**Hand-over after the visit to the cell builder**

They build robot cells that sort, assemble and test small round parts. They need a pneumatic three-jaw centric gripper, size 45, that grips rings from inside and shafts from outside. They'd call off about 1,000 a year and want one type for every cell, because they keep stocks of fingers, flanges and switches.

**Work**
- Parts up to 1.1 kg.
- At 6 bar, 20 mm above the gripper's front face, the three jaws together give 225 N closing and 240 N opening.
- Stroke 5 mm a jaw, within 0.2 mm.
- The closed position repeats within 0.02 mm.
- 1.5 million cycles a year, with greasing once a year at most.

**Room**
- At most 55 mm across with the jaws open and 60 mm from robot flange to jaw tips, without fingers.
- At most 250 g, since the robots are small.

**What it must fit**
- Flange: three screws on a 35 mm circle, M4 from the gripper's side or M5 from the robot's side, and two 3 mm dowels opposite each other on that circle.
- Fingers: these fork over an 8 mm wide post on each jaw and take a radial M4 screw 6.5 mm above the front face.
- Air: filtered, 6 bar, at times 8. Most cells use M5 hose fittings. Some feed air through the flange.
- Switches: two 24 V magnetic switches, 4 mm round and 22 mm long, report open and closed. They mustn't stand out from the body.

**Surroundings**
- Dry halls with some dust, IP40. Some cells stand beside drying ovens: 5 to 90 °C.

This is a premium product: accuracy and life come before price, though they'll compare offers. We'd make it in our own turning, milling and grinding shop. The volume won't pay for casting or moulding tools. One fitter assembles each gripper, so some matching by hand is acceptable, but long adjustment isn't.

**Design reasoning**

## What the grip asks for

At a friction of 0.1 on the part, 225 N holds 22.5 N. A 1.1 kg part weighs 10.8 N, which leaves a factor of 2.1 for acceleration.

The harder case is the force 20 mm above the face. With the jaws shut, the drive reaches each jaw about 14 mm below the face, so the force tips the jaw over a 34 mm lever. A guide foot 13.6 mm long resists this. With friction of 0.15, the jaws need 1 + 2 × 0.15 × 34 / 13.6 = 1.75 times the grip, or about 394 N in all. At 8 bar each jaw may see 240 / 3 × 8 / 6 = 107 N.

## The flange sets the bore

M5 threads on a 35 mm circle reach in to 15 mm from the axis. A 27 mm bore leaves 1.5 mm of wall beside them, and 1.3 mm at the hone's run-out, so a wider body wouldn't allow a larger piston. At 6 bar it gives 344 N opening and, less the 8 mm rod, 314 N closing. That is below 394 N, so the drive must multiply force.

## Turning piston travel into jaw travel

| Option | Result at 5 mm a jaw | Verdict |
|---|---|---|
| Wedge hook, 20° to the axis | 13.7 mm piston stroke; 3 mm more in both bore and wedge pocket than at 25° makes 63 mm overall | too long |
| Wedge hook, 25° | 10.75 mm piston stroke, force × 2.14 before friction, 57 mm overall | chosen |
| Wedge hook, 30° | 8.7 mm piston stroke, 53 mm overall, but about 220 N of grip with friction of 0.15 | too weak |
| Wedge hook, 45° | short, but about 130 N of grip with friction of 0.15 | too weak |
| Three bell cranks | three levers and pivots more, each with its own play | more fitting, poorer repeatability |

One three-armed wedge moves all jaws together. Each arm carries a T-shaped rib, 2.6 mm thick and 7.7 mm wide, in a slanted slot in the jaw. The rib's outer face opens the jaw and its two undersides close it, so no springs are needed.

With the jaws shut, rib and jaw overlap by only 2.1 mm along the axis. At 8 bar the closing force square to each ramp is 418 / 3 / sin 25° = 330 N. It bears on 2 × 1.85 × 2.3 = 8.5 mm², which gives 39 MPa. The ribs' roots bend with 165 × 1.2 / (2.3 × 2.6² / 6) = 76 MPa. Even the core of case-hardened 16MnCr5 yields only at about 600 MPa, so it carries both at rest; wear is still to be tested.

## A body in two halves

A one-piece body would need a cap in its rear bore, with a seal and a retaining ring that takes the piston's blows. I split the body 21 mm behind the face instead. The front half guides. The rear half is a cup whose 2 mm floor closes the cylinder and stops the piston. At 8 bar the air alone puts 0.75 × 0.8 × (13.7 / 2)² = 28 MPa in the floor. The piston's blows come on top and are still to be tested.

The front half has a spigot with an O-ring. Three M3 screws join the halves. The pressure on the 28 mm seat pulls with at most 493 N, or 33 MPa in each screw.

The outside is 45 mm. Front mounting screws need 7.3 mm bores for their heads, opened to 7.5 mm over the first 3 mm, which leaves about 1.25 mm of wall outside them.

## Guiding the jaws and the wedge

Each T-slot has an 8 mm neck and a 14 × 9 mm foot. The neck's flanks take side load and the foot's upper and lower faces take the tipping moment. Each jaw is matched to its slot for 0.02 to 0.04 mm of play after coating.

The wedge's head has three ground flats that run on lands 6.5 mm from the axis, between the jaws. They centre it and stop it turning. Its rod runs in a bronze bush, which also closes the rod seal's gland. The piston floats on its own seal.

## Pieces

| Piece | Material | Process | What that asks of the shape |
|---|---|---|---|
| Guide housing | 7075-T6 | turned, milled, hard anodised | slots and lands open to the front |
| Cylinder | 7075-T6 | turned, bored, milled, hard anodised, honed | run-out groove at the bore's floor |
| Jaw, 3 off | 16MnCr5 | milled, case hardened, ground | foot bears beside a keel |
| Wedge hook | 16MnCr5 | turned, milled, case hardened, ground | grinding relief behind the head |
| Piston | 7075-T6 | turned | all features round the axis |
| Rod bush | phosphor bronze | turned | leads at both ends |
| Cover | stainless 304, 1.5 mm | laser cut, countersunk | flat |
| Label | PET film | laser cut | round ends |

Bar, sheet and film suit 1,000 a year without casting or moulding tools.

Bought parts are screws, seals, dowel, plugs, a ring magnet and the two check valves that come in the box. The magnet is rated to 120 °C. It sits in a 0.2 mm layer of elastic adhesive, because the aluminium hub grows more with heat than the brittle ring.

## Air and switches

Two M5 ports lie either side of the third jaw. Each chamber also has an M3 port in the base for flange feed, plugged as delivered. The front passage opens into the 28 mm seat and the rear one into the hone's run-out, so the piston seal never crosses a hole.

The switches lie in two C-slots behind the second jaw. A notch 3.2 mm deep in the guide housing lets them slide past the joint. A ring magnet needs no alignment to them. The gripper itself has no wiring.

## Assembly and service

1. Fit the rod seal from the front, then press in the bush. Add the spigot's O-ring and the dowel.
2. Slide the greased jaws in to 6 mm out from closed, which is 1 mm beyond open.
3. Lower the wedge from the front. Its ribs land on the jaws' lips and draw the jaws in.
4. Screw the piston, with seals and magnet, to the rod. A torque of 2.2 N m clamps with about 2.2 / (0.2 × 0.004) = 2,750 N, against a pull of 418 N at 8 bar.
5. Fit the cylinder, its screws, the plugs and the cover. Test, then label.

With the cover off, hooks and lands can be greased from the front. The bore can be reached only with the gripper off its flange.

## Check against the brief

| Target | Verdict |
|---|---|
| 55 mm across, jaws open | met: 49.4 mm over the jaws' feet |
| 60 mm long | met: 57 mm |
| 250 g | met by estimate for the gripper alone: under 220 g. Not shown with the two check valves, whose weight is open until their type is chosen; if the robot carries them, they may add 30 g |
| 5 mm a jaw, within 0.2 mm | met: 5.01 mm, or 4.97 mm after hook play; the four stop faces' tolerances change it by at most 4 × 0.05 × tan 25° = 0.09 mm |
| 225 N closing, 240 N opening | not shown: the sum with a guessed friction of 0.15 gives 258 N each way, too close to the opening target; to be tested: see below |
| 1.1 kg | to be tested with the force; 258 N of grip would hold 2.4 times the weight |
| Repeats within 0.02 mm | to be tested |
| 8 bar | met for steady air in the floor: 28 MPa, where 7075-T6 yields at about 500 MPa. Its fatigue at the run-out's corner and the preload of the screws, to which air adds at most 33 MPa, are to be worked out; the piston's blows on the floor are to be tested |
| 5 to 90 °C | to be tested |
| IP40 | to be tested; the way in under the cover is 0.5 mm with the jaws shut and 0.65 mm with them open |
| Greasing once a year | to be tested; planned every 2 million cycles |
| 1.5 million cycles a year | not shown: wear of hooks, slots and seals needs an endurance run with some dust |
| One fitter, no long adjustment | only the jaws are matched by hand; the time for it is to be measured |
| Flange, fingers, M5 hoses, flange feed | met: 35 mm circle for M4 or M5, two 3 mm H7 holes, posts 7.93 mm wide with M4 at 6.5 mm, M5 side ports. Flange feed is open: the flange must carry the O-rings and meet the M3 ports, and the user must plug the M5 side ports. The buyer must say whether the stocked flanges suit |
| Switches within the body | met with angled leads: the switches reach 19.8 mm from the axis, the body 22.5 mm. Straight ones need a cut-out in the flange, so ask which the buyer stocks. Switching points are to be tested |
| 1,000 a year without casting or moulding tools | met; hardening, hard anodising, honing and laser cutting must be bought in unless the shop has them |
| Price | not costed |

**Weak spots**
- **Force:** nearly shut, with friction of 0.15 everywhere, a 30° hook would give about 220 N each way, short of both targets. Only with 0.1 on the ground hooks would it rise to about 243 N. The hook therefore stands at 25° to the axis, which gives 220 × tan 38.5° / tan 33.5° = 264 N. Its drive sits 2 mm deeper, which raises the jaws' need from 1.71 to 1.75 times the grip and leaves 264 × 1.71 / 1.75 = 258 N. The rating depends on finish and grease, and opening passes by less than a tenth, so the force is to be tested.
- **Air failure:** the 25° hook doesn't lock, so without valves the grip goes with the air and the robot can drop or throw the part. Two pilot-operated check valves, each with a bleed for service, therefore come in the box with every gripper. One goes in each air line, close to the gripper or, with flange feed, just ahead of the flange. Beside ovens they must be rated to 90 °C. Their type is still to be chosen and how long they hold the grip is to be tested; both hold up the gripper's release.
- **Dirt:** the slots have no wipers, so the gripper must stay in dry halls.
- **Spares:** jaws are matched to their slots, and changing the rod seal means pulling the bush.

design.py (build123d, millimetres) builds the pieces and their assembly, and ends with product, the parts list, where each made piece names the folder of its shop programs. Its other words: bodies: what moves as one, the first standing still; joins: how the copies of a body hold; joints: a tree, each at 0 in the pose drawn; stops: copies that meet at the end of a range; loops: pins that close a linkage; order: each copy with the way it comes from, and how far; show: about six seconds of the product at work; stands: false if it is held, hung or bolted down; mounted: what a wall, door or bench holds; along: threaded on before the wire is fixed; part_of: the larger machine; yearly: how many are made in a year; spec: the ratings, loads, sizes and flows of such a product; aside: pushed off its place meanwhile; drives: what moves each axis; tools: tool points with their payload; tolerances: datums, sizes and fits that matter, by piece.

FILE: design.py
"""Three-jaw pneumatic centric gripper, size 45.

A double-acting piston moves a three-armed wedge hook along the axis, and the hook drives
three jaws in radial T-slots. In each piece Z is the gripper's axis and points to the jaws.
"""
import math

from build123d import *


# Body
body_d = 45
body_r = body_d / 2
housing_l = 21
cylinder_l = 24
rim_chamfer = 0.3
seam_chamfer = 0.1
rear_chamfer = 0.5
lead_in = 0.3
thread_chamfer = 0.15
jaw_angles = (0, 120, 240)
pitch = {2: 0.4, 3: 0.5, 4: 0.7, 5: 0.8}  # ISO metric coarse
ream_stock = 0.1
ream_run_out = 0.6

# T-slots
slot_w = 8
lip_h = 5.5
tee_w = 14
tee_h = 9
rail_depth = lip_h + tee_h
channel_depth = 15
mouth_chamfer = 0.5
lip_chamfer = 0.3
guide_play = 0.07  # before hard anodising, which takes up 0.03; each jaw is matched to its slot for 0.02 to 0.04
tee_end_x = 9.6  # middle of the T-slot's round inner end
tee_corner = 6.2

# Three flat lands between the T-slots guide the wedge's head over its whole stroke
land_angles = tuple(a + 60 for a in jaw_angles)
land_at = 6.5  # from the axis
land_w = 4
land_relief_angle = 15
land_lead = 0.5

# Cover and its DIN 965 M2 screws
recess_d = 26
cover_d = 25.6
cover_t = 1.5
cover_flat = 12.2
cover_screw_r = 10
cover_screw_angle = 60
cover_screw_d = 2
cover_screw_l = 5
cover_head_d = 3.8
cover_head_rim = 0.3
cover_hole_d = 2.4
cover_sink_d = 4.5
cover_thread_depth = 5.8
cover_drill_depth = 6.6

# Mounting: ISO 4762 M4 screws from the front, or M5 screws from the rear
bolt_r = 17.5
mount_angle = 45
mount_seat_d = 7.5
mount_seat_depth = 3
mount_seat_chamfer = 0.1
mount_bore_d = 7.3
mount_bore_depth = 17
mount_hole_d = 4.5
mount_thread_d = 5
mount_thread_depth = 10
mount_clear_depth = 13.5  # from the cylinder's joint face
locator_d = 3  # H7, for ISO 2338 dowels in the user's flange
locator_depth = 6
locator_angles = (5, 185)

# C-slots for 4 mm round magnetic switches, behind the second jaw
switch_angle = jaw_angles[1]
switch_d = 4.2
switch_x = 17.6
switch_y = 2.5
switch_recess_w = 8.4
switch_rib_w = 1.4
switch_rib_x = 19.5
switch_chamfer = 0.3
notch_w = 10.5
notch_depth = 3.2
notch_x = 15.4
notch_corner = 2.2

# Joint of housing and cylinder
seat_d = 28  # wider than the bore, so that the piston's seal passes the front air passage untouched
seat_depth = 5.2
spigot_l = 4.25
spigot_play = 0.1  # hard anodising takes up 0.06
spigot_chamfer = 0.8  # also lets the closing air in
housing_seal = (26, 1)  # O-ring, bore and cord
spigot_groove_d = 26.4
spigot_groove_w = 1.4
spigot_groove_at = 1.2
housing_screw_r = 18
housing_screw_angle = 85
housing_screw_d = 3
housing_screw_l = 25
housing_hole_d = 3.4
housing_head_bore_d = 6
housing_head_depth = 5.4
housing_thread_depth = 7.4
housing_drill_depth = 9
dowel_angle = 65
dowel_d = 2
dowel_l = 6
dowel_depth = 3.5
dowel_seat_d = 2.02  # with room for retaining compound
dowel_slot_l, dowel_slot_w = 2.6, 2.05  # the spigot centres, the dowel only sets the angle

# Air cylinder: the piston gives 344 N opening and 314 N closing at 6 bar
bore_d = 27  # H7, as honed after hard anodising
bore_depth = 22
mouth_lead_l = 0.9
bore_lead_angle = 25
bore_relief_d, bore_relief_w = 27.4, 1.8  # run-out for the hone; the rear air passage ends in it
nominal_bar = 6
most_bar = 8
stroke_seconds = 0.05
closing_newtons = 225  # all three jaws at 6 bar, 20 mm above the face, after friction
opening_newtons = 240

# Rod bearing in the dividing wall: a pressed bronze bush, which also shuts the gland of the rod seal
rod_hole_d = 8  # the bush is sized as it is pressed in
rod_play = 0.03
rod_d = rod_hole_d - rod_play
bush_seat_d = 12
bush_press = 0.04
bush_l = 3
bush_chamfer = 0.15
bush_lead_l = 0.4
rod_seal = (7.66, 1.78)  # X-ring AS568-011, bore and cord, squeezed 12 %
gland_d = 11.1
gland_w = 2  # for either X-ring
rod_clear_d = 8.3

# Air ports on both sides of the third jaw: M5 to ISO 16030 on the side, M3 in the base
port_face_d = 9
port_face_x = 22
port_thread_d = 5
port_thread_l = 4.5
port_core_d = 4.2
port_floor_x = 15.2
passage_d = 1.2
base_port_r = 16.2
base_port_d = 3
base_thread_l = 3.9
base_core_d = 2.5
base_overrun = 1  # of the base drilling, past the side port's axis
plug_l = 3
plug_sunk = 0.1
# Each chamber: the side port's angle, the depths of port and passage behind the joint, and the base port's angle
ports = {"close": (225, 5.3, 4.2, 225), "open": (255, 19.4, 20.85, 264)}

# Piston: it floats in the bore on its seal, and is clamped metal to metal on the rod's end
piston_d = 26.6
piston_l = 7
piston_hub_d = 12
piston_hub_h = 1.1
piston_seal = (23.52, 1.78)  # X-ring AS568-021, bore and cord, squeezed 13 %
seal_groove_d = 23.9
seal_groove_at = 2.7
rod_seat_depth = 3.2
seat_seal = (8, 1)  # O-ring between rod and piston, bore and cord
seat_groove_d = 9.6
seat_groove_w = 1.4
seat_groove_at = 0.9
piston_screw_d = 4  # ISO 7380, tightened to 2.2 N m
piston_screw_l = 12
piston_hole_d = 4.5
piston_head_bore_d = 8
piston_head_depth = 2.3
magnet_od, magnet_id, magnet_t = 23, 16, 1.5  # on the piston's front, 8 to 19 from the base
magnet_bond = 0.2  # of elastic adhesive round the hub, which grows more with heat than the brittle magnet
magnet_hub_d = magnet_id - 2 * magnet_bond
magnet_hub_h = 1.9
piston_stroke = bore_depth - spigot_l - piston_l

# Wedge hook; ramp sizes are taken square to the ramp, from the middle of the wedge's front face
ramp_angle = 25
ramp_at = 10.7
rib_t = 2.6
rib_w = 7.7
web_w = 3.4
undercut_w = 3
hook_play = 0.04  # both faces of rib and slot are ground
wedge_d = 26
wedge_h = 6.4
wedge_flat = land_at - guide_play / 2  # ground; runs on the housing's lands
wedge_valley = 4.2
wedge_gap = 0.5  # to the cover, jaws open
rod_l = housing_l + spigot_l + rod_seat_depth - cover_t - wedge_gap - wedge_h
rod_relief_d, rod_relief_w = 7.5, 1
rod_lead_l, rod_lead_h = 0.8, 0.3
rod_free_depth = 4  # without thread, so that the screw has length to stretch
rod_thread_depth = 11.6
rod_drill_depth = 13
pocket_depth = 19.5
pocket_reach = 14.5
pocket_corner = 2.6
wedge_closed = -(cover_t + wedge_gap + piston_stroke)
ramp_slope = math.tan(math.radians(ramp_angle))
jaw_stroke = piston_stroke * ramp_slope

# Jaw; X is measured from the gripper's axis with the jaw closed
jaw_w = slot_w - guide_play
post_x = 12.8
post_t = 6
post_h = 12
post_chamfer = 0.3
jaw_end = post_x + post_t
finger_hole_d = 4  # M4 for the user's finger
finger_hole_z = 6.5
finger_sink_d = finger_hole_d + 2 * thread_chamfer
shelf_z = -(cover_t + wedge_gap)
foot_w = 13.6
foot_top = -lip_h - guide_play / 2
foot_bottom = -rail_depth + guide_play / 2
keel_w = 7.6
keel_bottom = -14.85
neck_nose_x = 7  # behind the lips' tips, so that the rib drops on to the lips
nose_lead = 0.6
foot_nose_x = 5.2
foot_round_x, foot_round = 9.7, 6  # middle and radius of the foot's inner corners
hook_slot_w = 8.1
hook_neck_w = 4
hook_lip_t = 2.8
jaw_drawn_out = 6  # from closed, within 0.3, when the wedge's ribs enter

# Label, without its print
label_l, label_w = 24, 7.5
label_t = 0.3
label_angle = 74
label_z = -35

piston_lift = 0.8
jaw_out = piston_lift * ramp_slope

UP = (Align.CENTER, Align.CENTER, Align.MIN)
DOWN = (Align.CENTER, Align.CENTER, Align.MAX)


def polar(radius, angle):
    return radius * math.cos(math.radians(angle)), radius * math.sin(math.radians(angle))


def rim_x(y):
    """Where the body's outside lies at that distance beside a radial line."""
    return math.sqrt(body_r**2 - y**2)


def radial_plane(angle, x, z=0):
    """Looks outward at that angle, x from the axis; its X runs round the body and its Y along it."""
    return Plane(origin=(*polar(x, angle), z), x_dir=(*polar(1, angle + 90), 0), z_dir=(*polar(1, angle), 0))


def ramp_plane(angle, at, z=0):
    """Parallel to the ramp of the arm at that angle; its X runs across the ramp and its Y up it."""
    out, rise = polar(1, ramp_angle)
    normal = Vector(*polar(out, angle), rise)
    return Plane(origin=Vector(0, 0, z) + normal * at, x_dir=(*polar(1, angle + 90), 0), z_dir=normal)


def flared_slot(width):
    """One side of a radial slot, from the axis out through the chamfer at its mouth."""
    x = rim_x(width / 2) - mouth_chamfer
    return [(0, width / 2), (x, width / 2), (x + 2, width / 2 + 2)]


def both_sides(half):
    """The whole outline of a shape that is symmetric about X."""
    return [(x, -y) for x, y in half] + half[::-1]


def land_relief():
    """From the edge of a land to the flank of the slot along X."""
    (x, y), (dx, dy) = polar(land_at, land_angles[0]), polar(land_w / 2, land_angles[0] - 90)
    x, y = x + dx, y + dy
    return [(x, y), (x + (y - slot_w / 2) / math.tan(math.radians(land_relief_angle)), slot_w / 2)]


def drilled(d, depth, point=140):
    """A blind hole down from the origin, with the drill's point."""
    with BuildPart(mode=Mode.PRIVATE) as hole:
        with BuildSketch(Plane.XZ):
            Polygon((0, 0), (0, -depth - d / 2 / math.tan(math.radians(point / 2))), (d / 2, -depth), (d / 2, 0), align=None)
        revolve()
    return hole.part


def housing_outline():
    """Radius and height round the outside of the guide housing, from the jaw face to the spigot's end."""
    spigot_r, rear, end = (seat_d - spigot_play) / 2, -housing_l, -housing_l - spigot_l
    return [(body_r - rim_chamfer, 0), (body_r, -rim_chamfer), (body_r, rear + seam_chamfer), (body_r - seam_chamfer, rear),
            (spigot_r, rear), (spigot_r, end + spigot_chamfer), (spigot_r - spigot_chamfer, end)]


def make_guide_housing():
    rear, end, seat_r = -housing_l, -housing_l - spigot_l, bush_seat_d / 2
    shoulder = -pocket_depth - bush_l
    with BuildPart() as housing:
        with BuildSketch(Plane.XZ):
            Polygon(*housing_outline()[::-1], (recess_d / 2, 0), (recess_d / 2, -cover_t), (seat_r + lead_in, -cover_t), (seat_r + lead_in, -pocket_depth),
                    (seat_r, -pocket_depth - lead_in), (seat_r, shoulder), (gland_d / 2, shoulder), (gland_d / 2, shoulder - gland_w),
                    (rod_clear_d / 2, shoulder - gland_w), (rod_clear_d / 2, end), align=None)
            with Locations((spigot_groove_d / 2, rear - spigot_groove_at)):
                Rectangle(2, spigot_groove_w, align=(Align.MIN, Align.MAX), mode=Mode.SUBTRACT)
        revolve()

        # Three T-slots, each with a channel down its floor
        with BuildSketch():
            with PolarLocations(0, 3):
                Polygon(*both_sides(flared_slot(slot_w)), align=None)
        extrude(amount=-rail_depth, mode=Mode.SUBTRACT)
        with BuildSketch(mode=Mode.PRIVATE) as tee:
            Polygon(*both_sides([(tee_end_x - tee_corner, tee_w / 2), *flared_slot(tee_w)[1:]]), align=None)
            fillet(tee.vertices().group_by(Axis.X)[0], tee_corner)
        with BuildSketch(Plane.XY.offset(-lip_h)):
            with PolarLocations(0, 3):
                add(tee.sketch)
        extrude(amount=-tee_h, mode=Mode.SUBTRACT)
        with BuildSketch(Plane.XY.offset(-rail_depth)):
            with PolarLocations(0, 3):
                Polygon(*both_sides(flared_slot(slot_w)), align=None)
        extrude(amount=rail_depth - channel_depth, mode=Mode.SUBTRACT)

        # The lips' lower edges clear the root of the jaw's neck
        for angle in jaw_angles:
            with BuildSketch(radial_plane(angle, 0, -lip_h)):
                Trapezoid(slot_w + 2 * lip_chamfer, lip_chamfer, 45, align=(Align.CENTER, Align.MIN))
            extrude(amount=body_r, mode=Mode.SUBTRACT)

        # Lead-in along the rim of each floor
        for width, depth in ((tee_w, rail_depth), (slot_w, channel_depth)):
            half = math.degrees(math.asin(width / body_d))
            for angle in jaw_angles:
                with BuildSketch(Plane.XZ.rotated((0, 0, angle - half))):
                    Polygon((body_r - mouth_chamfer, -depth), (body_r + 1, -depth - mouth_chamfer - 1), (body_r + 1, -depth), align=None)
                revolve(revolution_arc=2 * half, mode=Mode.SUBTRACT)

        # Room for the wedge's arms, and the lands for its head with their lead-ins
        with BuildSketch():
            with PolarLocations((pocket_reach - pocket_corner) / 2, 3):
                RectangleRounded(pocket_reach + pocket_corner, slot_w, pocket_corner)
            with PolarLocations(0, 3):
                Polygon(*both_sides([(0, 1), polar(land_at, land_angles[0]), *land_relief()]), align=None)
        extrude(amount=-pocket_depth, mode=Mode.SUBTRACT)
        for angle in land_angles:
            with BuildSketch(Plane.XZ.rotated((0, 0, angle))):
                Polygon((land_at - 1, -cover_t), (land_at - 1, -cover_t - land_lead - 1), (land_at + land_lead, -cover_t), align=None)
            extrude(amount=land_w, both=True, mode=Mode.SUBTRACT)

        # Stepped counterbores for the mounting screws
        with PolarLocations(bolt_r, 3, mount_angle):
            CounterBoreHole(mount_hole_d / 2, mount_bore_d / 2, mount_bore_depth, housing_l)
            CounterSinkHole(mount_seat_d / 2, mount_seat_d / 2 + mount_seat_chamfer, mount_seat_depth, 90)
        with PolarLocations(cover_screw_r, 3, cover_screw_angle):
            Cylinder(cover_screw_d / 2, cover_thread_depth, align=DOWN, mode=Mode.SUBTRACT)
            add(drilled(cover_screw_d - pitch[cover_screw_d], cover_drill_depth), mode=Mode.SUBTRACT)

        # Notch that lets the switches slide past the joint
        with BuildSketch(Plane.XY.offset(rear)):
            with PolarLocations(notch_x + 6, 1, switch_angle):
                RectangleRounded(12, notch_w, notch_corner)
        extrude(amount=notch_depth, mode=Mode.SUBTRACT)

        # Threads for the housing screws and the dowel's hole
        with Locations(*[Pos(*polar(housing_screw_r, housing_screw_angle + a), rear) * Rot(180, 0, 0) for a in jaw_angles]):
            Cylinder(housing_screw_d / 2, housing_thread_depth, align=DOWN, mode=Mode.SUBTRACT)
            add(drilled(housing_screw_d - pitch[housing_screw_d], housing_drill_depth), mode=Mode.SUBTRACT)
        with Locations(Pos(*polar(bolt_r, dowel_angle), rear) * Rot(180, 0, 0)):
            CounterSinkHole(dowel_seat_d / 2, dowel_seat_d / 2 + lead_in, dowel_depth, 90)
            add(drilled(dowel_d - ream_stock, dowel_depth + ream_run_out), mode=Mode.SUBTRACT)
    return housing.part


def cylinder_outline():
    """Radius and height round the outside of the cylinder, from the joint to the base."""
    return [(body_r - seam_chamfer, 0), (body_r, -seam_chamfer), (body_r, rear_chamfer - cylinder_l), (body_r - rear_chamfer, -cylinder_l)]


def bore_outline(radius=bore_d / 2):
    """Radius and height down the spigot's seat and the bore; each begins with a lead-in for its seal."""
    seat_r, slope = seat_d / 2, math.tan(math.radians(bore_lead_angle))
    return [(seat_r + mouth_lead_l * slope, 0), (seat_r, -mouth_lead_l), (seat_r, -seat_depth), (radius, -seat_depth - (seat_r - radius) / slope), (radius, -bore_depth)]


def make_cylinder():
    def on_base(radius, angle):
        return Pos(*polar(radius, angle), -cylinder_l) * Rot(180, 0, 0)

    with BuildPart() as cylinder:
        with BuildSketch(Plane.XZ):
            Polygon((0, -cylinder_l), *cylinder_outline()[::-1], *bore_outline(), (0, -bore_depth), align=None)
            with Locations((0, -bore_depth)):
                Rectangle(bore_relief_d / 2, bore_relief_w, align=(Align.MIN, Align.MIN), mode=Mode.SUBTRACT)
        revolve()

        # Two C-slots in a recess, with a low rib between them
        edge_x, edge_y = rim_x(switch_recess_w / 2) - switch_chamfer, switch_recess_w / 2
        with BuildSketch(Plane.XY.rotated((0, 0, switch_angle))):
            Polygon(*both_sides([(switch_rib_x, switch_rib_w / 2), (switch_x, switch_rib_w / 2), (switch_x, edge_y), (edge_x, edge_y), (edge_x + 2, edge_y + 2)]), align=None)
            with Locations((switch_x, switch_y), (switch_x, -switch_y)):
                Circle(switch_d / 2)
        extrude(amount=-cylinder_l, mode=Mode.SUBTRACT)

        # Mounting threads, dowel holes and the seats of the housing screws
        with Locations(*[on_base(bolt_r, mount_angle + a) for a in jaw_angles]):
            CounterSinkHole(mount_thread_d / 2, mount_thread_d / 2 + thread_chamfer, mount_thread_depth, 90)
            Hole((mount_thread_d - pitch[mount_thread_d]) / 2, cylinder_l)
        with Locations(*[on_base(bolt_r, a) for a in locator_angles]):
            CounterSinkHole(locator_d / 2, locator_d / 2 + lead_in, locator_depth, 90)
            add(drilled(locator_d - ream_stock, locator_depth + ream_run_out), mode=Mode.SUBTRACT)
        with Locations(*[on_base(housing_screw_r, housing_screw_angle + a) for a in jaw_angles]):
            CounterBoreHole(housing_hole_d / 2, housing_head_bore_d / 2, housing_head_depth, cylinder_l)

        # From the joint face: room for the mounting screws, and a radial slot for the dowel
        with PolarLocations(bolt_r, 3, mount_angle):
            add(drilled(mount_hole_d, mount_clear_depth), mode=Mode.SUBTRACT)
        with BuildSketch():
            with PolarLocations(bolt_r, 1, dowel_angle):
                SlotOverall(dowel_slot_l, dowel_slot_w)
        extrude(amount=-dowel_depth, mode=Mode.SUBTRACT)
        mouth = cylinder.edges(Select.LAST).group_by(Axis.Z)[-1]
        chamfer(mouth, lead_in)

        # Each chamber has a side port and a base port, and one passage into the bore
        for angle, port_depth, passage_depth, base_angle in ports.values():
            with Locations(radial_plane(angle, port_face_x, -port_depth)):
                Cylinder(port_face_d / 2, 3, align=UP, mode=Mode.SUBTRACT)
                Cylinder(port_thread_d / 2, port_thread_l, align=DOWN, mode=Mode.SUBTRACT)
                Cylinder(port_core_d / 2, port_face_x - port_floor_x, align=DOWN, mode=Mode.SUBTRACT)
            with Locations(radial_plane(angle, port_face_x, -passage_depth)):
                Cylinder(passage_d / 2, port_face_x - bore_d / 2 + 1, align=DOWN, mode=Mode.SUBTRACT)
            with Locations(on_base(base_port_r, base_angle)):
                Cylinder(base_port_d / 2, base_thread_l, align=DOWN, mode=Mode.SUBTRACT)
                add(drilled(base_core_d, cylinder_l - port_depth + base_overrun), mode=Mode.SUBTRACT)
    return cylinder.part


def foot_outline():
    """One side of the jaw's foot from above, before its inner corners are rounded to fit between the housing's lands."""
    return [(foot_round_x - foot_round, foot_w / 2), (jaw_end - post_chamfer, foot_w / 2), (jaw_end, foot_w / 2 - post_chamfer)]


def neck_outline():
    return [(neck_nose_x, jaw_w / 2), (jaw_end - post_chamfer, jaw_w / 2), (jaw_end, jaw_w / 2 - post_chamfer)]


def post_outline():
    return [(post_x, jaw_w / 2 - post_chamfer), (post_x + post_chamfer, jaw_w / 2), *neck_outline()[1:]]


def make_jaw():
    with BuildPart() as jaw:
        with BuildSketch(Plane.XY.offset(keel_bottom)) as foot:
            Polygon(*both_sides(foot_outline()), align=None)
            fillet(foot.vertices().group_by(Axis.X)[0], foot_round)
            Rectangle(2 * foot_nose_x, foot_w, mode=Mode.SUBTRACT)
        extrude(amount=foot_top - keel_bottom)
        with BuildSketch(Plane.XY.offset(foot_top)):
            Polygon(*both_sides(neck_outline()), align=None)
        extrude(amount=shelf_z - foot_top)
        chamfer(jaw.edges().group_by(Axis.Z)[-1].sort_by(Axis.X)[0], nose_lead)
        with BuildSketch(Plane.XY.offset(shelf_z)):
            Polygon(*both_sides(post_outline()), align=None)
        extrude(amount=post_h - shelf_z)
        chamfer(jaw.edges().group_by(Axis.Z)[-1], post_chamfer)

        # The foot rides on both sides of a keel
        with Locations((0, (keel_w + foot_w) / 2, foot_bottom), (0, -(keel_w + foot_w) / 2, foot_bottom)):
            Box(body_d, foot_w, 1, align=DOWN, mode=Mode.SUBTRACT)

        # Slanted T-slot for the wedge's rib
        slot_t = rib_t + hook_play
        with Locations(ramp_plane(0, ramp_at + hook_play / 2, wedge_closed)):
            Box(hook_slot_w, body_d, slot_t, align=DOWN, mode=Mode.SUBTRACT)
            Box(hook_neck_w, body_d, slot_t + hook_lip_t, align=DOWN, mode=Mode.SUBTRACT)
            with Locations((0, 0, -slot_t - hook_lip_t)):
                Box(body_d, body_d, 10, align=DOWN, mode=Mode.SUBTRACT)

        with Locations(radial_plane(0, jaw_end, finger_hole_z), radial_plane(180, -post_x, finger_hole_z)):
            CounterSinkHole(finger_hole_d / 2, finger_sink_d / 2, post_t, 90)
    return jaw.part


def make_wedge():
    rod_r, end = rod_d / 2, -wedge_h - rod_l
    with BuildPart() as wedge:
        # Three arms, with a guiding flat in each valley and a lead-in all round their rear edge
        with BuildSketch() as star:
            with PolarLocations(wedge_d / 2, 3):
                Rectangle(wedge_d, rib_w)
            RegularPolygon(wedge_flat, 3, major_radius=False)
            fillet(star.vertices().sort_by_distance((0, 0, 0))[:6], wedge_valley)
            Circle(wedge_d / 2, mode=Mode.INTERSECT)
        extrude(amount=-wedge_h)
        chamfer(wedge.edges().group_by(Axis.Z)[0], lead_in)

        # Each arm is a slanted rib on a web: its face opens the jaw and its undersides close it
        for angle in jaw_angles:
            with Locations(ramp_plane(angle, ramp_at)):
                Box(wedge_d, wedge_d, 6, align=UP, mode=Mode.SUBTRACT)
                with Locations(((web_w + rib_w) / 2, 0, -rib_t), (-(web_w + rib_w) / 2, 0, -rib_t)):
                    Box(rib_w, body_d, undercut_w, align=DOWN, mode=Mode.SUBTRACT)

        # Rod, with a relief for grinding and a lead-in for its seals
        with BuildSketch(Plane.XZ):
            Polygon((0, end), (rod_r - rod_lead_h, end), (rod_r, end + rod_lead_l), (rod_r, -wedge_h - rod_relief_w),
                    (rod_relief_d / 2, -wedge_h - rod_relief_w), (rod_relief_d / 2, -wedge_h), (0, -wedge_h), align=None)
        revolve()
        with Locations(Pos(0, 0, end) * Rot(180, 0, 0)):
            add(drilled(piston_hole_d, rod_free_depth), mode=Mode.SUBTRACT)
            Cylinder(piston_screw_d / 2, rod_thread_depth, align=DOWN, mode=Mode.SUBTRACT)
            add(drilled(piston_screw_d - pitch[piston_screw_d], rod_drill_depth), mode=Mode.SUBTRACT)
    return wedge.part


def make_bush():
    """Alike at both ends."""
    inner, outer, half = rod_hole_d / 2, (bush_seat_d + bush_press) / 2, bush_l / 2
    with BuildPart() as bush:
        with BuildSketch(Plane.XZ):
            Polygon(*both_sides([(inner, half - bush_chamfer), (inner + bush_chamfer, half), (outer - bush_chamfer, half), (outer, half - bush_lead_l)]), align=None)
        revolve()
    return bush.part


def piston_outline():
    """Radius and height round the piston, from the magnet's hub at its front to the rear hub."""
    r, hub_r, rear = piston_d / 2, magnet_hub_d / 2, piston_hub_h - piston_l
    return [(hub_r - lead_in, 0), (hub_r, -lead_in), (hub_r, -magnet_hub_h), (r - lead_in, -magnet_hub_h), (r, -magnet_hub_h - lead_in),
            (r, rear + lead_in), (r - lead_in, rear), (piston_hub_d / 2 + piston_hub_h, rear), (piston_hub_d / 2, -piston_l)]


def make_piston():
    with BuildPart() as piston:
        with BuildSketch(Plane.XZ):
            Polygon((0, -piston_l), *piston_outline()[::-1], (0, 0), align=None)
            with Locations((seal_groove_d / 2, -seal_groove_at)):
                Rectangle(piston_d, gland_w, align=(Align.MIN, Align.MAX), mode=Mode.SUBTRACT)
        revolve()
        CounterSinkHole(rod_hole_d / 2, rod_hole_d / 2 + lead_in, rod_seat_depth, 90)
        with Locations((0, 0, -seat_groove_at)):
            Cylinder(seat_groove_d / 2, seat_groove_w, align=DOWN, mode=Mode.SUBTRACT)
        with Locations(Pos(0, 0, -piston_l) * Rot(180, 0, 0)):
            CounterBoreHole(piston_hole_d / 2, piston_head_bore_d / 2, piston_head_depth, piston_l)
    return piston.part


def make_cover():
    with BuildPart() as cover:
        with BuildSketch():
            Circle(cover_d / 2)
            with PolarLocations(cover_flat + 1, 3):
                Rectangle(2, cover_d, mode=Mode.SUBTRACT)
        extrude(amount=-cover_t)
        with PolarLocations(cover_screw_r, 3, cover_screw_angle):
            CounterSinkHole(cover_hole_d / 2, cover_sink_d / 2, cover_t, 90)
    return cover.part


def make_label():
    """A film with round ends that lies on the cylinder; X points out through its middle."""
    half = math.degrees((label_l - label_w) / 2 / (body_r + label_t / 2))
    with BuildPart() as label:
        with BuildSketch(Plane.XZ.rotated((0, 0, -half))):
            with Locations((body_r, 0)):
                Rectangle(4, label_w)
        revolve(revolution_arc=2 * half)
        with Locations(radial_plane(half, body_r), radial_plane(-half, body_r)):
            Cylinder(label_w / 2, 3)
        Cylinder(body_r + label_t, body_d, mode=Mode.INTERSECT)
        Cylinder(body_r, body_d, mode=Mode.SUBTRACT)
    return label.part


# Bought parts


def make_cover_screw():
    """DIN 965 M2, cross recess; the origin is the middle of its top."""
    r, head_r = cover_screw_d / 2, cover_head_d / 2
    with BuildPart() as screw:
        with BuildSketch(Plane.XZ):
            Polygon((0, 0), (0, -cover_screw_l), (r - 0.2, -cover_screw_l), (r, 0.2 - cover_screw_l), (r, r - head_r - cover_head_rim), (head_r, -cover_head_rim), (head_r, 0), align=None)
        revolve()
        for plane in (Plane.XZ, Plane.YZ):
            with BuildSketch(plane):
                Polygon((-1.1, 0), (-0.35, -1.2), (0.35, -1.2), (1.1, 0), align=None)
            extrude(amount=0.25, both=True, mode=Mode.SUBTRACT)
        with BuildSketch():
            RegularPolygon(0.75, 4)
        extrude(amount=-1, taper=20, mode=Mode.SUBTRACT)
    return screw.part


def make_cap_screw(length):
    """ISO 4762 M3."""
    with BuildPart() as screw:
        Cylinder(2.75, 3, align=UP)
        chamfer(screw.edges().sort_by(Axis.Z)[-1], 0.25)
        Cylinder(1.5, length, align=DOWN)
        chamfer(screw.edges().sort_by(Axis.Z)[0], 0.35)
        with BuildSketch(Plane.XY.offset(3)):
            RegularPolygon(1.25, 6, major_radius=False)
        extrude(amount=-1.6, mode=Mode.SUBTRACT)
    return screw.part


def make_piston_screw():
    """ISO 7380 M4."""
    r = piston_screw_d / 2
    with BuildPart() as screw:
        with BuildSketch(Plane.XZ):
            with BuildLine():
                Polyline((1.55, 2.2), (0, 2.2), (0, -piston_screw_l), (r - 0.45, -piston_screw_l), (r, 0.45 - piston_screw_l), (r, 0), (3.8, 0), (3.8, 0.35))
                RadiusArc((3.8, 0.35), (1.55, 2.2), -4.5)
            make_face()
        revolve()
        with BuildSketch(Plane.XY.offset(2.2)):
            RegularPolygon(1.25, 6, major_radius=False)
        extrude(amount=-1.4, mode=Mode.SUBTRACT)
    return screw.part


def make_port_plug():
    """ISO 4026 M3."""
    with BuildPart() as plug:
        Cylinder(base_port_d / 2, plug_l, align=DOWN)
        chamfer(plug.edges().sort_by(Axis.Z)[0], 0.35)
        with BuildSketch():
            RegularPolygon(0.75, 6, major_radius=False)
        extrude(amount=-1.2, mode=Mode.SUBTRACT)
    return plug.part


def make_dowel():
    with BuildPart() as dowel:
        Cylinder(dowel_d / 2, dowel_l, align=UP)
        chamfer(dowel.edges().filter_by(GeomType.CIRCLE), 0.2)
    return dowel.part


def make_o_ring(bore, cord):
    with BuildPart() as ring:
        Torus((bore + cord) / 2, cord / 2)
    return ring.part


def make_ring(outside, inside, thickness):
    with BuildPart() as ring:
        Cylinder(outside / 2, thickness, align=DOWN)
        Hole(inside / 2)
    return ring.part


def make_x_ring(bore, cord):
    """Four lobes, at its free size."""
    with BuildPart() as ring:
        with BuildSketch(Plane.XZ):
            with Locations(((bore + cord) / 2, 0)):
                RectangleRounded(cord, cord, cord / 5)
                with PolarLocations(0.7 * cord, 4):
                    Circle(cord / 3, mode=Mode.SUBTRACT)
        revolve()
    return ring.part


face = Pos(0, 0, body_r) * Rot(90, 0, 0)
seam_z = -housing_l
base_z = seam_z - cylinder_l
wedge_z = wedge_closed + piston_lift
piston_z = seam_z - bore_depth + piston_l + piston_lift
bush_z = -pocket_depth - bush_l / 2
cover_screw_z = cover_head_rim - (cover_sink_d - cover_head_d) / 2
flip = Rot(180, 0, 0)


def at(z, angle=0, x=0, y=0):
    return face * Rot(0, 0, angle) * Pos(x, y, z)


def point(z, angle=0, x=0, y=0):
    return [round(v, 3) for v in at(z, angle, x, y).position]


def way(z, angle=0, x=0, y=0):
    return [round(v, 6) for v in at(z, angle, x, y).position - face.position]


if __name__ == "__main__":
    jaw, cover_screw, housing_screw, plug = make_jaw(), make_cover_screw(), make_cap_screw(housing_screw_l), make_port_plug()
    assembly = Compound(children=[
        at(0) * make_guide_housing(),  # Guide housing-1
        at(seam_z) * make_cylinder(),  # Cylinder-1
        at(0) * make_cover(),  # Cover-1
        at(label_z, label_angle) * make_label(),  # Label-1
        *[at(0, a, jaw_out) * jaw for a in jaw_angles],  # Jaw
        at(wedge_z) * make_wedge(),  # Wedge hook-1
        at(piston_z) * make_piston(),  # Piston-1
        at(piston_z - seal_groove_at - gland_w / 2) * make_x_ring(*piston_seal),  # Piston seal-1
        at(piston_z - magnet_hub_h + magnet_t) * make_ring(magnet_od, magnet_id, magnet_t),  # Ring magnet-1
        at(piston_z - seat_groove_at - seat_groove_w / 2) * make_o_ring(*seat_seal),  # Rod end seal-1
        at(piston_z - piston_l + piston_head_depth) * flip * make_piston_screw(),  # Piston screw, thread lock-1
        at(bush_z) * make_bush(),  # Rod bush-1
        at(bush_z - (bush_l + gland_w) / 2) * make_x_ring(*rod_seal),  # Rod seal-1
        at(seam_z - spigot_groove_at - spigot_groove_w / 2) * make_o_ring(*housing_seal),  # Housing seal-1
        at(seam_z + dowel_depth, dowel_angle, bolt_r) * flip * make_dowel(),  # Dowel-1
        *[at(base_z + housing_head_depth, housing_screw_angle + a, housing_screw_r) * flip * housing_screw for a in jaw_angles],  # Housing screw
        *[at(base_z + plug_sunk, a, base_port_r) * flip * plug for *_, a in ports.values()],  # Port plug, thread sealant
        *[at(cover_screw_z, cover_screw_angle + a, cover_screw_r) * cover_screw for a in jaw_angles],  # Cover screw, thread lock
    ])

forward, rearward = way(1), way(-1)
piston_range = [-piston_lift, round(piston_stroke - piston_lift, 3)]
jaw_range = [round(v * ramp_slope, 3) for v in piston_range]
jaws = list(enumerate(jaw_angles, 1))
piston_area = math.pi / 4 * bore_d**2
closing_area = piston_area - math.pi / 4 * rod_d**2
hard_anodised = "#8b875c anodised aluminium"
rod_end = -wedge_h - rod_l
guide_x = post_x + post_t / 3  # where slots and jaws are gauged
spigot_at = [(seat_d - spigot_play) / 2, 0, seam_z - spigot_l + spigot_chamfer + 0.5]


def beside(angle, x, y, z):
    """A point of a piece, x along the radial line at that angle and y beside it."""
    return [round(v, 3) for v in (Rot(0, 0, angle) * Pos(x, y, z)).position]


def on_ramp(angle, ramp, y, z=0):
    """A point on a face of the hook, 1 behind the wedge's front face, which lies at z."""
    return beside(angle, ramp / math.cos(math.radians(ramp_angle)) + ramp_slope, y, z - 1)


product = {
    "name": "Three-jaw pneumatic centric gripper, size 45",
    "yearly": 1000,
    "pieces": {
        "Guide housing": {"folder": "guide_housing", "material": "aluminium 7075-T6", "finish": hard_anodised},
        "Cylinder": {"folder": "cylinder", "material": "aluminium 7075-T6", "finish": hard_anodised},
        "Cover": {"folder": "cover", "material": "stainless steel 304", "finish": "brushed stainless steel"},
        "Label": {"folder": "label", "material": "PET", "finish": "#7f93b8 plastic"},
        "Jaw": {"folder": "jaw", "material": "case-hardening steel 16MnCr5", "finish": "blackened steel"},
        "Wedge hook": {"folder": "wedge_hook", "material": "case-hardening steel 16MnCr5", "finish": "steel"},
        "Piston": {"folder": "piston", "material": "aluminium 7075-T6", "finish": "aluminium"},
        "Rod bush": {"folder": "rod_bush", "material": "phosphor bronze", "finish": "bronze"},
        "Piston seal": {"bought": "X-ring seal {} x {}, NBR 70".format(*piston_seal), "material": "rubber NBR", "finish": "black rubber", "grams": 0.25},
        "Ring magnet": {"bought": "ring magnet NdFeB N35H 23 x 16 x 1.5, magnetised axially, nickel plated, to 120 C", "material": "NdFeB", "finish": "nickel", "grams": 2.4},
        "Rod end seal": {"bought": "ORING {}x{}".format(*seat_seal), "material": "rubber NBR"},
        "Piston screw, thread lock": {"bought": f"ISO7380 M{piston_screw_d}x{piston_screw_l}"},
        "Rod seal": {"bought": "X-ring seal {} x {}, NBR 70".format(*rod_seal), "material": "rubber NBR", "finish": "black rubber", "grams": 0.1},
        "Housing seal": {"bought": "ORING {}x{}".format(*housing_seal), "material": "rubber NBR"},
        "Dowel": {"bought": f"ISO2338 {dowel_d}x{dowel_l}"},
        "Housing screw": {"bought": f"ISO4762 M{housing_screw_d}x{housing_screw_l}"},
        "Port plug, thread sealant": {"bought": f"ISO4026 M{base_port_d}x{plug_l}"},
        "Cover screw, thread lock": {"bought": "countersunk screw DIN 965 M2x5 A2, cross recess", "material": "stainless steel 304", "finish": "stainless steel", "grams": 0.15,
                                     "threads": [{"male": True, "d": cover_screw_d, "pitch": pitch[cover_screw_d], "from": [0, 0, -1.2], "to": [0, 0, -cover_screw_l]}]},
    },
    "bodies": {
        "body": ["Guide housing-1", "Cylinder-1"],
        "piston": ["Wedge hook-1", "Piston-1", "Piston seal-1", "Ring magnet-1", "Rod end seal-1", "Piston screw, thread lock-1"],
        **{f"jaw {n}": [f"Jaw-{n}"] for n, _ in jaws},
    },
    # Retaining compound holds the dowel, an elastic adhesive (oil-resistant, neutral-cure silicone) the magnet, and its own adhesive the label
    "joins": [["Rod bush-1", "Guide housing-1", "press"], ["Dowel-1", "Guide housing-1", "glue"], ["Ring magnet-1", "Piston-1", "glue"], ["Label-1", "Cylinder-1", "glue"]],
    "joints": [
        {"name": "piston", "type": "slide", "on": "body", "moves": "piston", "at": point(bush_z), "axis": forward, "range": piston_range},
        *[{"name": f"jaw {n}", "type": "slide", "on": "body", "moves": f"jaw {n}", "at": point(-lip_h - tee_h / 2, a, post_x), "axis": way(0, a, 1), "range": jaw_range} for n, a in jaws],
    ],
    "stops": [
        {"joint": "piston", "at": piston_range[0], "between": ["Piston-1", "Cylinder-1"]},
        {"joint": "piston", "at": piston_range[1], "between": ["Piston-1", "Guide housing-1"]},
    ],
    "loops": [{"between": [f"jaw {n}", "piston"], "type": "slot", "axis": way(0, a, 0, 1), "along": way(math.cos(math.radians(ramp_angle)), a, -math.sin(math.radians(ramp_angle))),
               "at": point(wedge_z - 1, a, (ramp_at - rib_t / 2) / math.cos(math.radians(ramp_angle)) + ramp_slope)} for n, a in jaws],
    # Supply: filtered air at 2 to 8 bar from the robot's 5/2 valve, 11.8 cm3 a cycle, through the two
    # pilot-operated check valves from the gripper's box, one in each line. The gripper holds no
    # wiring: the user's two 24 V magnetic switches, 4 x 22, slide into the C-slots and sense the ring magnet.
    # With angled leads both lie within the body: "closed" with its tip to the base, "open" with its tip to the jaws.
    # Straight leads run to the rear, through a cut-out 10 mm wide in the user's flange.
    "drives": [{"joint": "piston", "by": ["Cylinder-1", "Piston-1"], "rated": round(closing_area * nominal_bar / 10), "peak": round(closing_area * most_bar / 10), "speed": round(piston_stroke / stroke_seconds)}],
    # The work is held on the axis between the user's three fingers; its point is given on the first jaw
    "tools": [{"on": "Jaw-1", "at": point(finger_hole_z, 0, post_x + jaw_out), "payload_kg": 1.1}],
    # Greased at assembly, and again every 2 million cycles: T-slots, lands, bush and both faces of each hook with 1 g of
    # lithium EP grease NLGI 2 (DIN 51825 KP2K); bore, rod and all seals with 0.3 g of a pneumatic grease that suits NBR.
    "order": [
        {"put": ["Guide housing-1"]},
        {"put": ["Rod seal-1"], "from": forward, "travel": 30},
        {"put": ["Rod bush-1"], "from": forward, "travel": 30},
        {"put": ["Housing seal-1"], "from": rearward, "travel": 10},
        {"put": ["Dowel-1"], "from": rearward, "travel": 10},
        *[{"put": [f"Jaw-{n}"], "from": way(0, a, 1), "travel": 25} for n, a in jaws],
        # The jaws lie 1 mm beyond fully open, kept there by their grease. The wedge's rim passes their noses,
        # its ribs land on their lips, and it draws them in as it sinks.
        {"put": ["Wedge hook-1"], "from": forward, "travel": 49, "aside": {f"Jaw-{n}": way(0, a, jaw_drawn_out - jaw_out) for n, a in jaws}},
        {"group": "piston", "steps": [
            {"put": ["Piston-1"]},
            {"put": ["Rod end seal-1"], "from": forward, "travel": 10},
            {"put": ["Piston seal-1"], "from": rearward, "travel": 10},
            {"put": ["Ring magnet-1"], "from": forward, "travel": 10}]},
        {"put": ["@piston"], "from": rearward, "travel": 15},
        {"put": ["Piston screw, thread lock-1"], "from": rearward, "travel": 20},
        {"put": ["Cylinder-1"], "from": rearward, "travel": 30},
        {"put": [f"Housing screw-{n}" for n, _ in jaws], "from": rearward, "travel": 35},
        {"put": ["Port plug, thread sealant-1", "Port plug, thread sealant-2"], "from": rearward, "travel": 10},
        {"put": ["Cover-1"], "from": forward, "travel": 20},
        {"put": [f"Cover screw, thread lock-{n}" for n, _ in jaws], "from": forward, "travel": 20},
        {"put": ["Label-1"], "from": way(0, label_angle, 1), "travel": 10},
    ],
    "show": [
        {"move": {"piston": piston_range[1]}, "seconds": 1.2},
        {"move": {"piston": piston_range[0]}, "seconds": 1.2},
        {"move": {"piston": piston_range[1]}, "seconds": 1.2},
        {"move": {"piston": piston_range[0]}, "seconds": 1.2},
        {"move": {"piston": 0}, "seconds": 0.8},
    ],
    # Sizes hold before hard anodising, but the cylinder's bore holds as honed, and the bush's bore as pressed in
    "tolerances": {
        "Cylinder": {"general": "ISO 2768-fH", "datums": [[0, -bolt_r - 3, 0], [seat_d / 2, 0, -seat_depth / 2], beside(locator_angles[0], bolt_r, 0, locator_depth / 2 - cylinder_l)], "features": [
            {"at": [bore_d / 2, 0, -bore_depth / 2], "size": "H7", "position": 0.02, "ra": 0.3},
            {"at": [seat_d / 2, 0, -seat_depth / 2], "size": "H7", "ra": 0.8},
            {"at": [piston_hub_d / 2, 0, -bore_depth], "place": 0.05},
            *[{"at": beside(a, bolt_r, 0, locator_depth / 2 - cylinder_l), "size": "H7", "position": 0.04} for a in locator_angles]]},
        "Guide housing": {"general": "ISO 2768-fH", "datums": [[0, -bolt_r - 3, seam_z], spigot_at, [guide_x, slot_w / 2, -lip_h / 2]], "features": [
            {"at": spigot_at, "size": "h7"},
            {"at": [bush_seat_d / 2, 0, bush_z], "size": "H7", "position": 0.03},
            {"at": [gland_d / 2, 0, bush_z - (bush_l + gland_w) / 2], "size": "H8", "ra": 0.8},
            *[{"at": beside(a, land_at, 0, -rail_depth - 2), "place": 0.012, "ra": 0.8} for a in land_angles],
            *[{"at": beside(a, guide_x, y, z), "place": 0.012, "ra": 0.8} for a in jaw_angles for side in (1, -1)
              for y, z in ((side * slot_w / 2, -lip_h / 2), (side * (slot_w + tee_w) / 4, -lip_h), (side * (slot_w + tee_w) / 4, -rail_depth))],
            *[{"at": [x, 0, z], "place": 0.05} for x, z in ((-cover_flat, -cover_t), (pocket_reach - 3, -pocket_depth), (piston_hub_d / 2, seam_z - spigot_l))]]},
        "Jaw": {"general": "ISO 2768-fH", "datums": [[guide_x, (keel_w + foot_w) / 4, foot_bottom], [guide_x, jaw_w / 2, -lip_h / 2], [jaw_end, 0, -lip_h]], "features": [
            {"at": [guide_x, -jaw_w / 2, -lip_h / 2], "place": 0.005, "ra": 0.4},
            *[{"at": [guide_x, side * (jaw_w + foot_w) / 4, foot_top], "place": 0.005, "ra": 0.4} for side in (1, -1)],
            {"at": on_ramp(0, ramp_at + hook_play / 2, 0, wedge_closed), "place": 0.005, "ra": 0.4},
            *[{"at": on_ramp(0, ramp_at - rib_t - hook_play / 2, side * (hook_neck_w + rib_w) / 4, wedge_closed), "place": 0.005, "ra": 0.4} for side in (1, -1)],
            {"at": [post_x, 0, 1], "place": 0.01}]},
        "Wedge hook": {"general": "ISO 2768-fH", "datums": [[(piston_hole_d + rod_d) / 4, 0, rod_end], [rod_d / 2, 0, -wedge_h - rod_l / 2], [-wedge_flat, 0, -wedge_h / 2]], "features": [
            {"at": [rod_d / 2, 0, -wedge_h - rod_l / 2], "size": "h5", "ra": 0.2},
            *[{"at": beside(a, wedge_flat, 0, -wedge_h / 2), "place": 0.005, "ra": 0.4} for a in land_angles],
            *[{"at": on_ramp(a, ramp, y), "place": 0.005, "ra": 0.4} for a in jaw_angles
              for ramp, y in ((ramp_at, 0), (ramp_at - rib_t, (web_w + rib_w) / 4), (ramp_at - rib_t, -(web_w + rib_w) / 4))],
            *[{"at": [x, 0, z], "place": 0.05} for x, z in ((0, 0), (land_at, -wedge_h))]]},
        "Piston": {"general": "ISO 2768-fH", "datums": [[(piston_hole_d + rod_hole_d) / 4, 0, -rod_seat_depth], [rod_hole_d / 2, 0, -2 * lead_in]], "features": [
            {"at": [rod_hole_d / 2, 0, -2 * lead_in], "size": "H7"},
            {"at": [seal_groove_d / 2, 0, -seal_groove_at - gland_w / 2], "size": "h8", "position": 0.03, "ra": 0.8},
            *[{"at": [piston_hub_d / 2 - 1, 0, z], "place": 0.05} for z in (0, -piston_l)]]},
        "Rod bush": {"general": "ISO 2768-fH", "datums": [[(rod_hole_d + bush_seat_d) / 4, 0, bush_l / 2], [(bush_seat_d + bush_press) / 2, 0, 0]], "features": [
            {"at": [(bush_seat_d + bush_press) / 2, 0, 0], "size": "js6"},
            {"at": [rod_hole_d / 2, 0, 0], "size": "H7", "position": 0.02, "ra": 0.8}]},
    },
    "stands": False,
    "mounted": ["Cylinder-1"],
    "part_of": "handling robot",
    "spec": {
        "grams": 220,
        "celsius": [5, 90],
        "mates": [["Cylinder-1", f"M{port_thread_d}"], ["Cylinder-1", f"PCD {2 * bolt_r:g}"], ["Jaw-1", f"M{finger_hole_d}"]],
        # The force is the sum of the three jaws, given on the first
        "work": [{"drive": "piston", "by": "fluid", "out": "jaw 1", "travel": 5, "newtons": closing_newtons, "rated": round(closing_area * nominal_bar / 10)}],
        "loads": [{"in": "Cylinder-1", "bar": most_bar}, *[{"on": f"Jaw-{n}", "newtons": opening_newtons / 3, "way": way(0, a, 1), "at": point(post_h - 1, a, post_x + jaw_out)} for n, a in jaws]],
        # Each side port feeds its chamber
        "flows": [{"of": "air", "bar": nominal_bar, "in": point(seam_z - ports[name][1], ports[name][0], port_face_x - 1), "out": point(z, ports[name][0], bore_d / 2 - 3), "bore": 1}
                  for name, z in (("close", seam_z - spigot_l - 1), ("open", seam_z - bore_depth + 0.5))],
    },
}
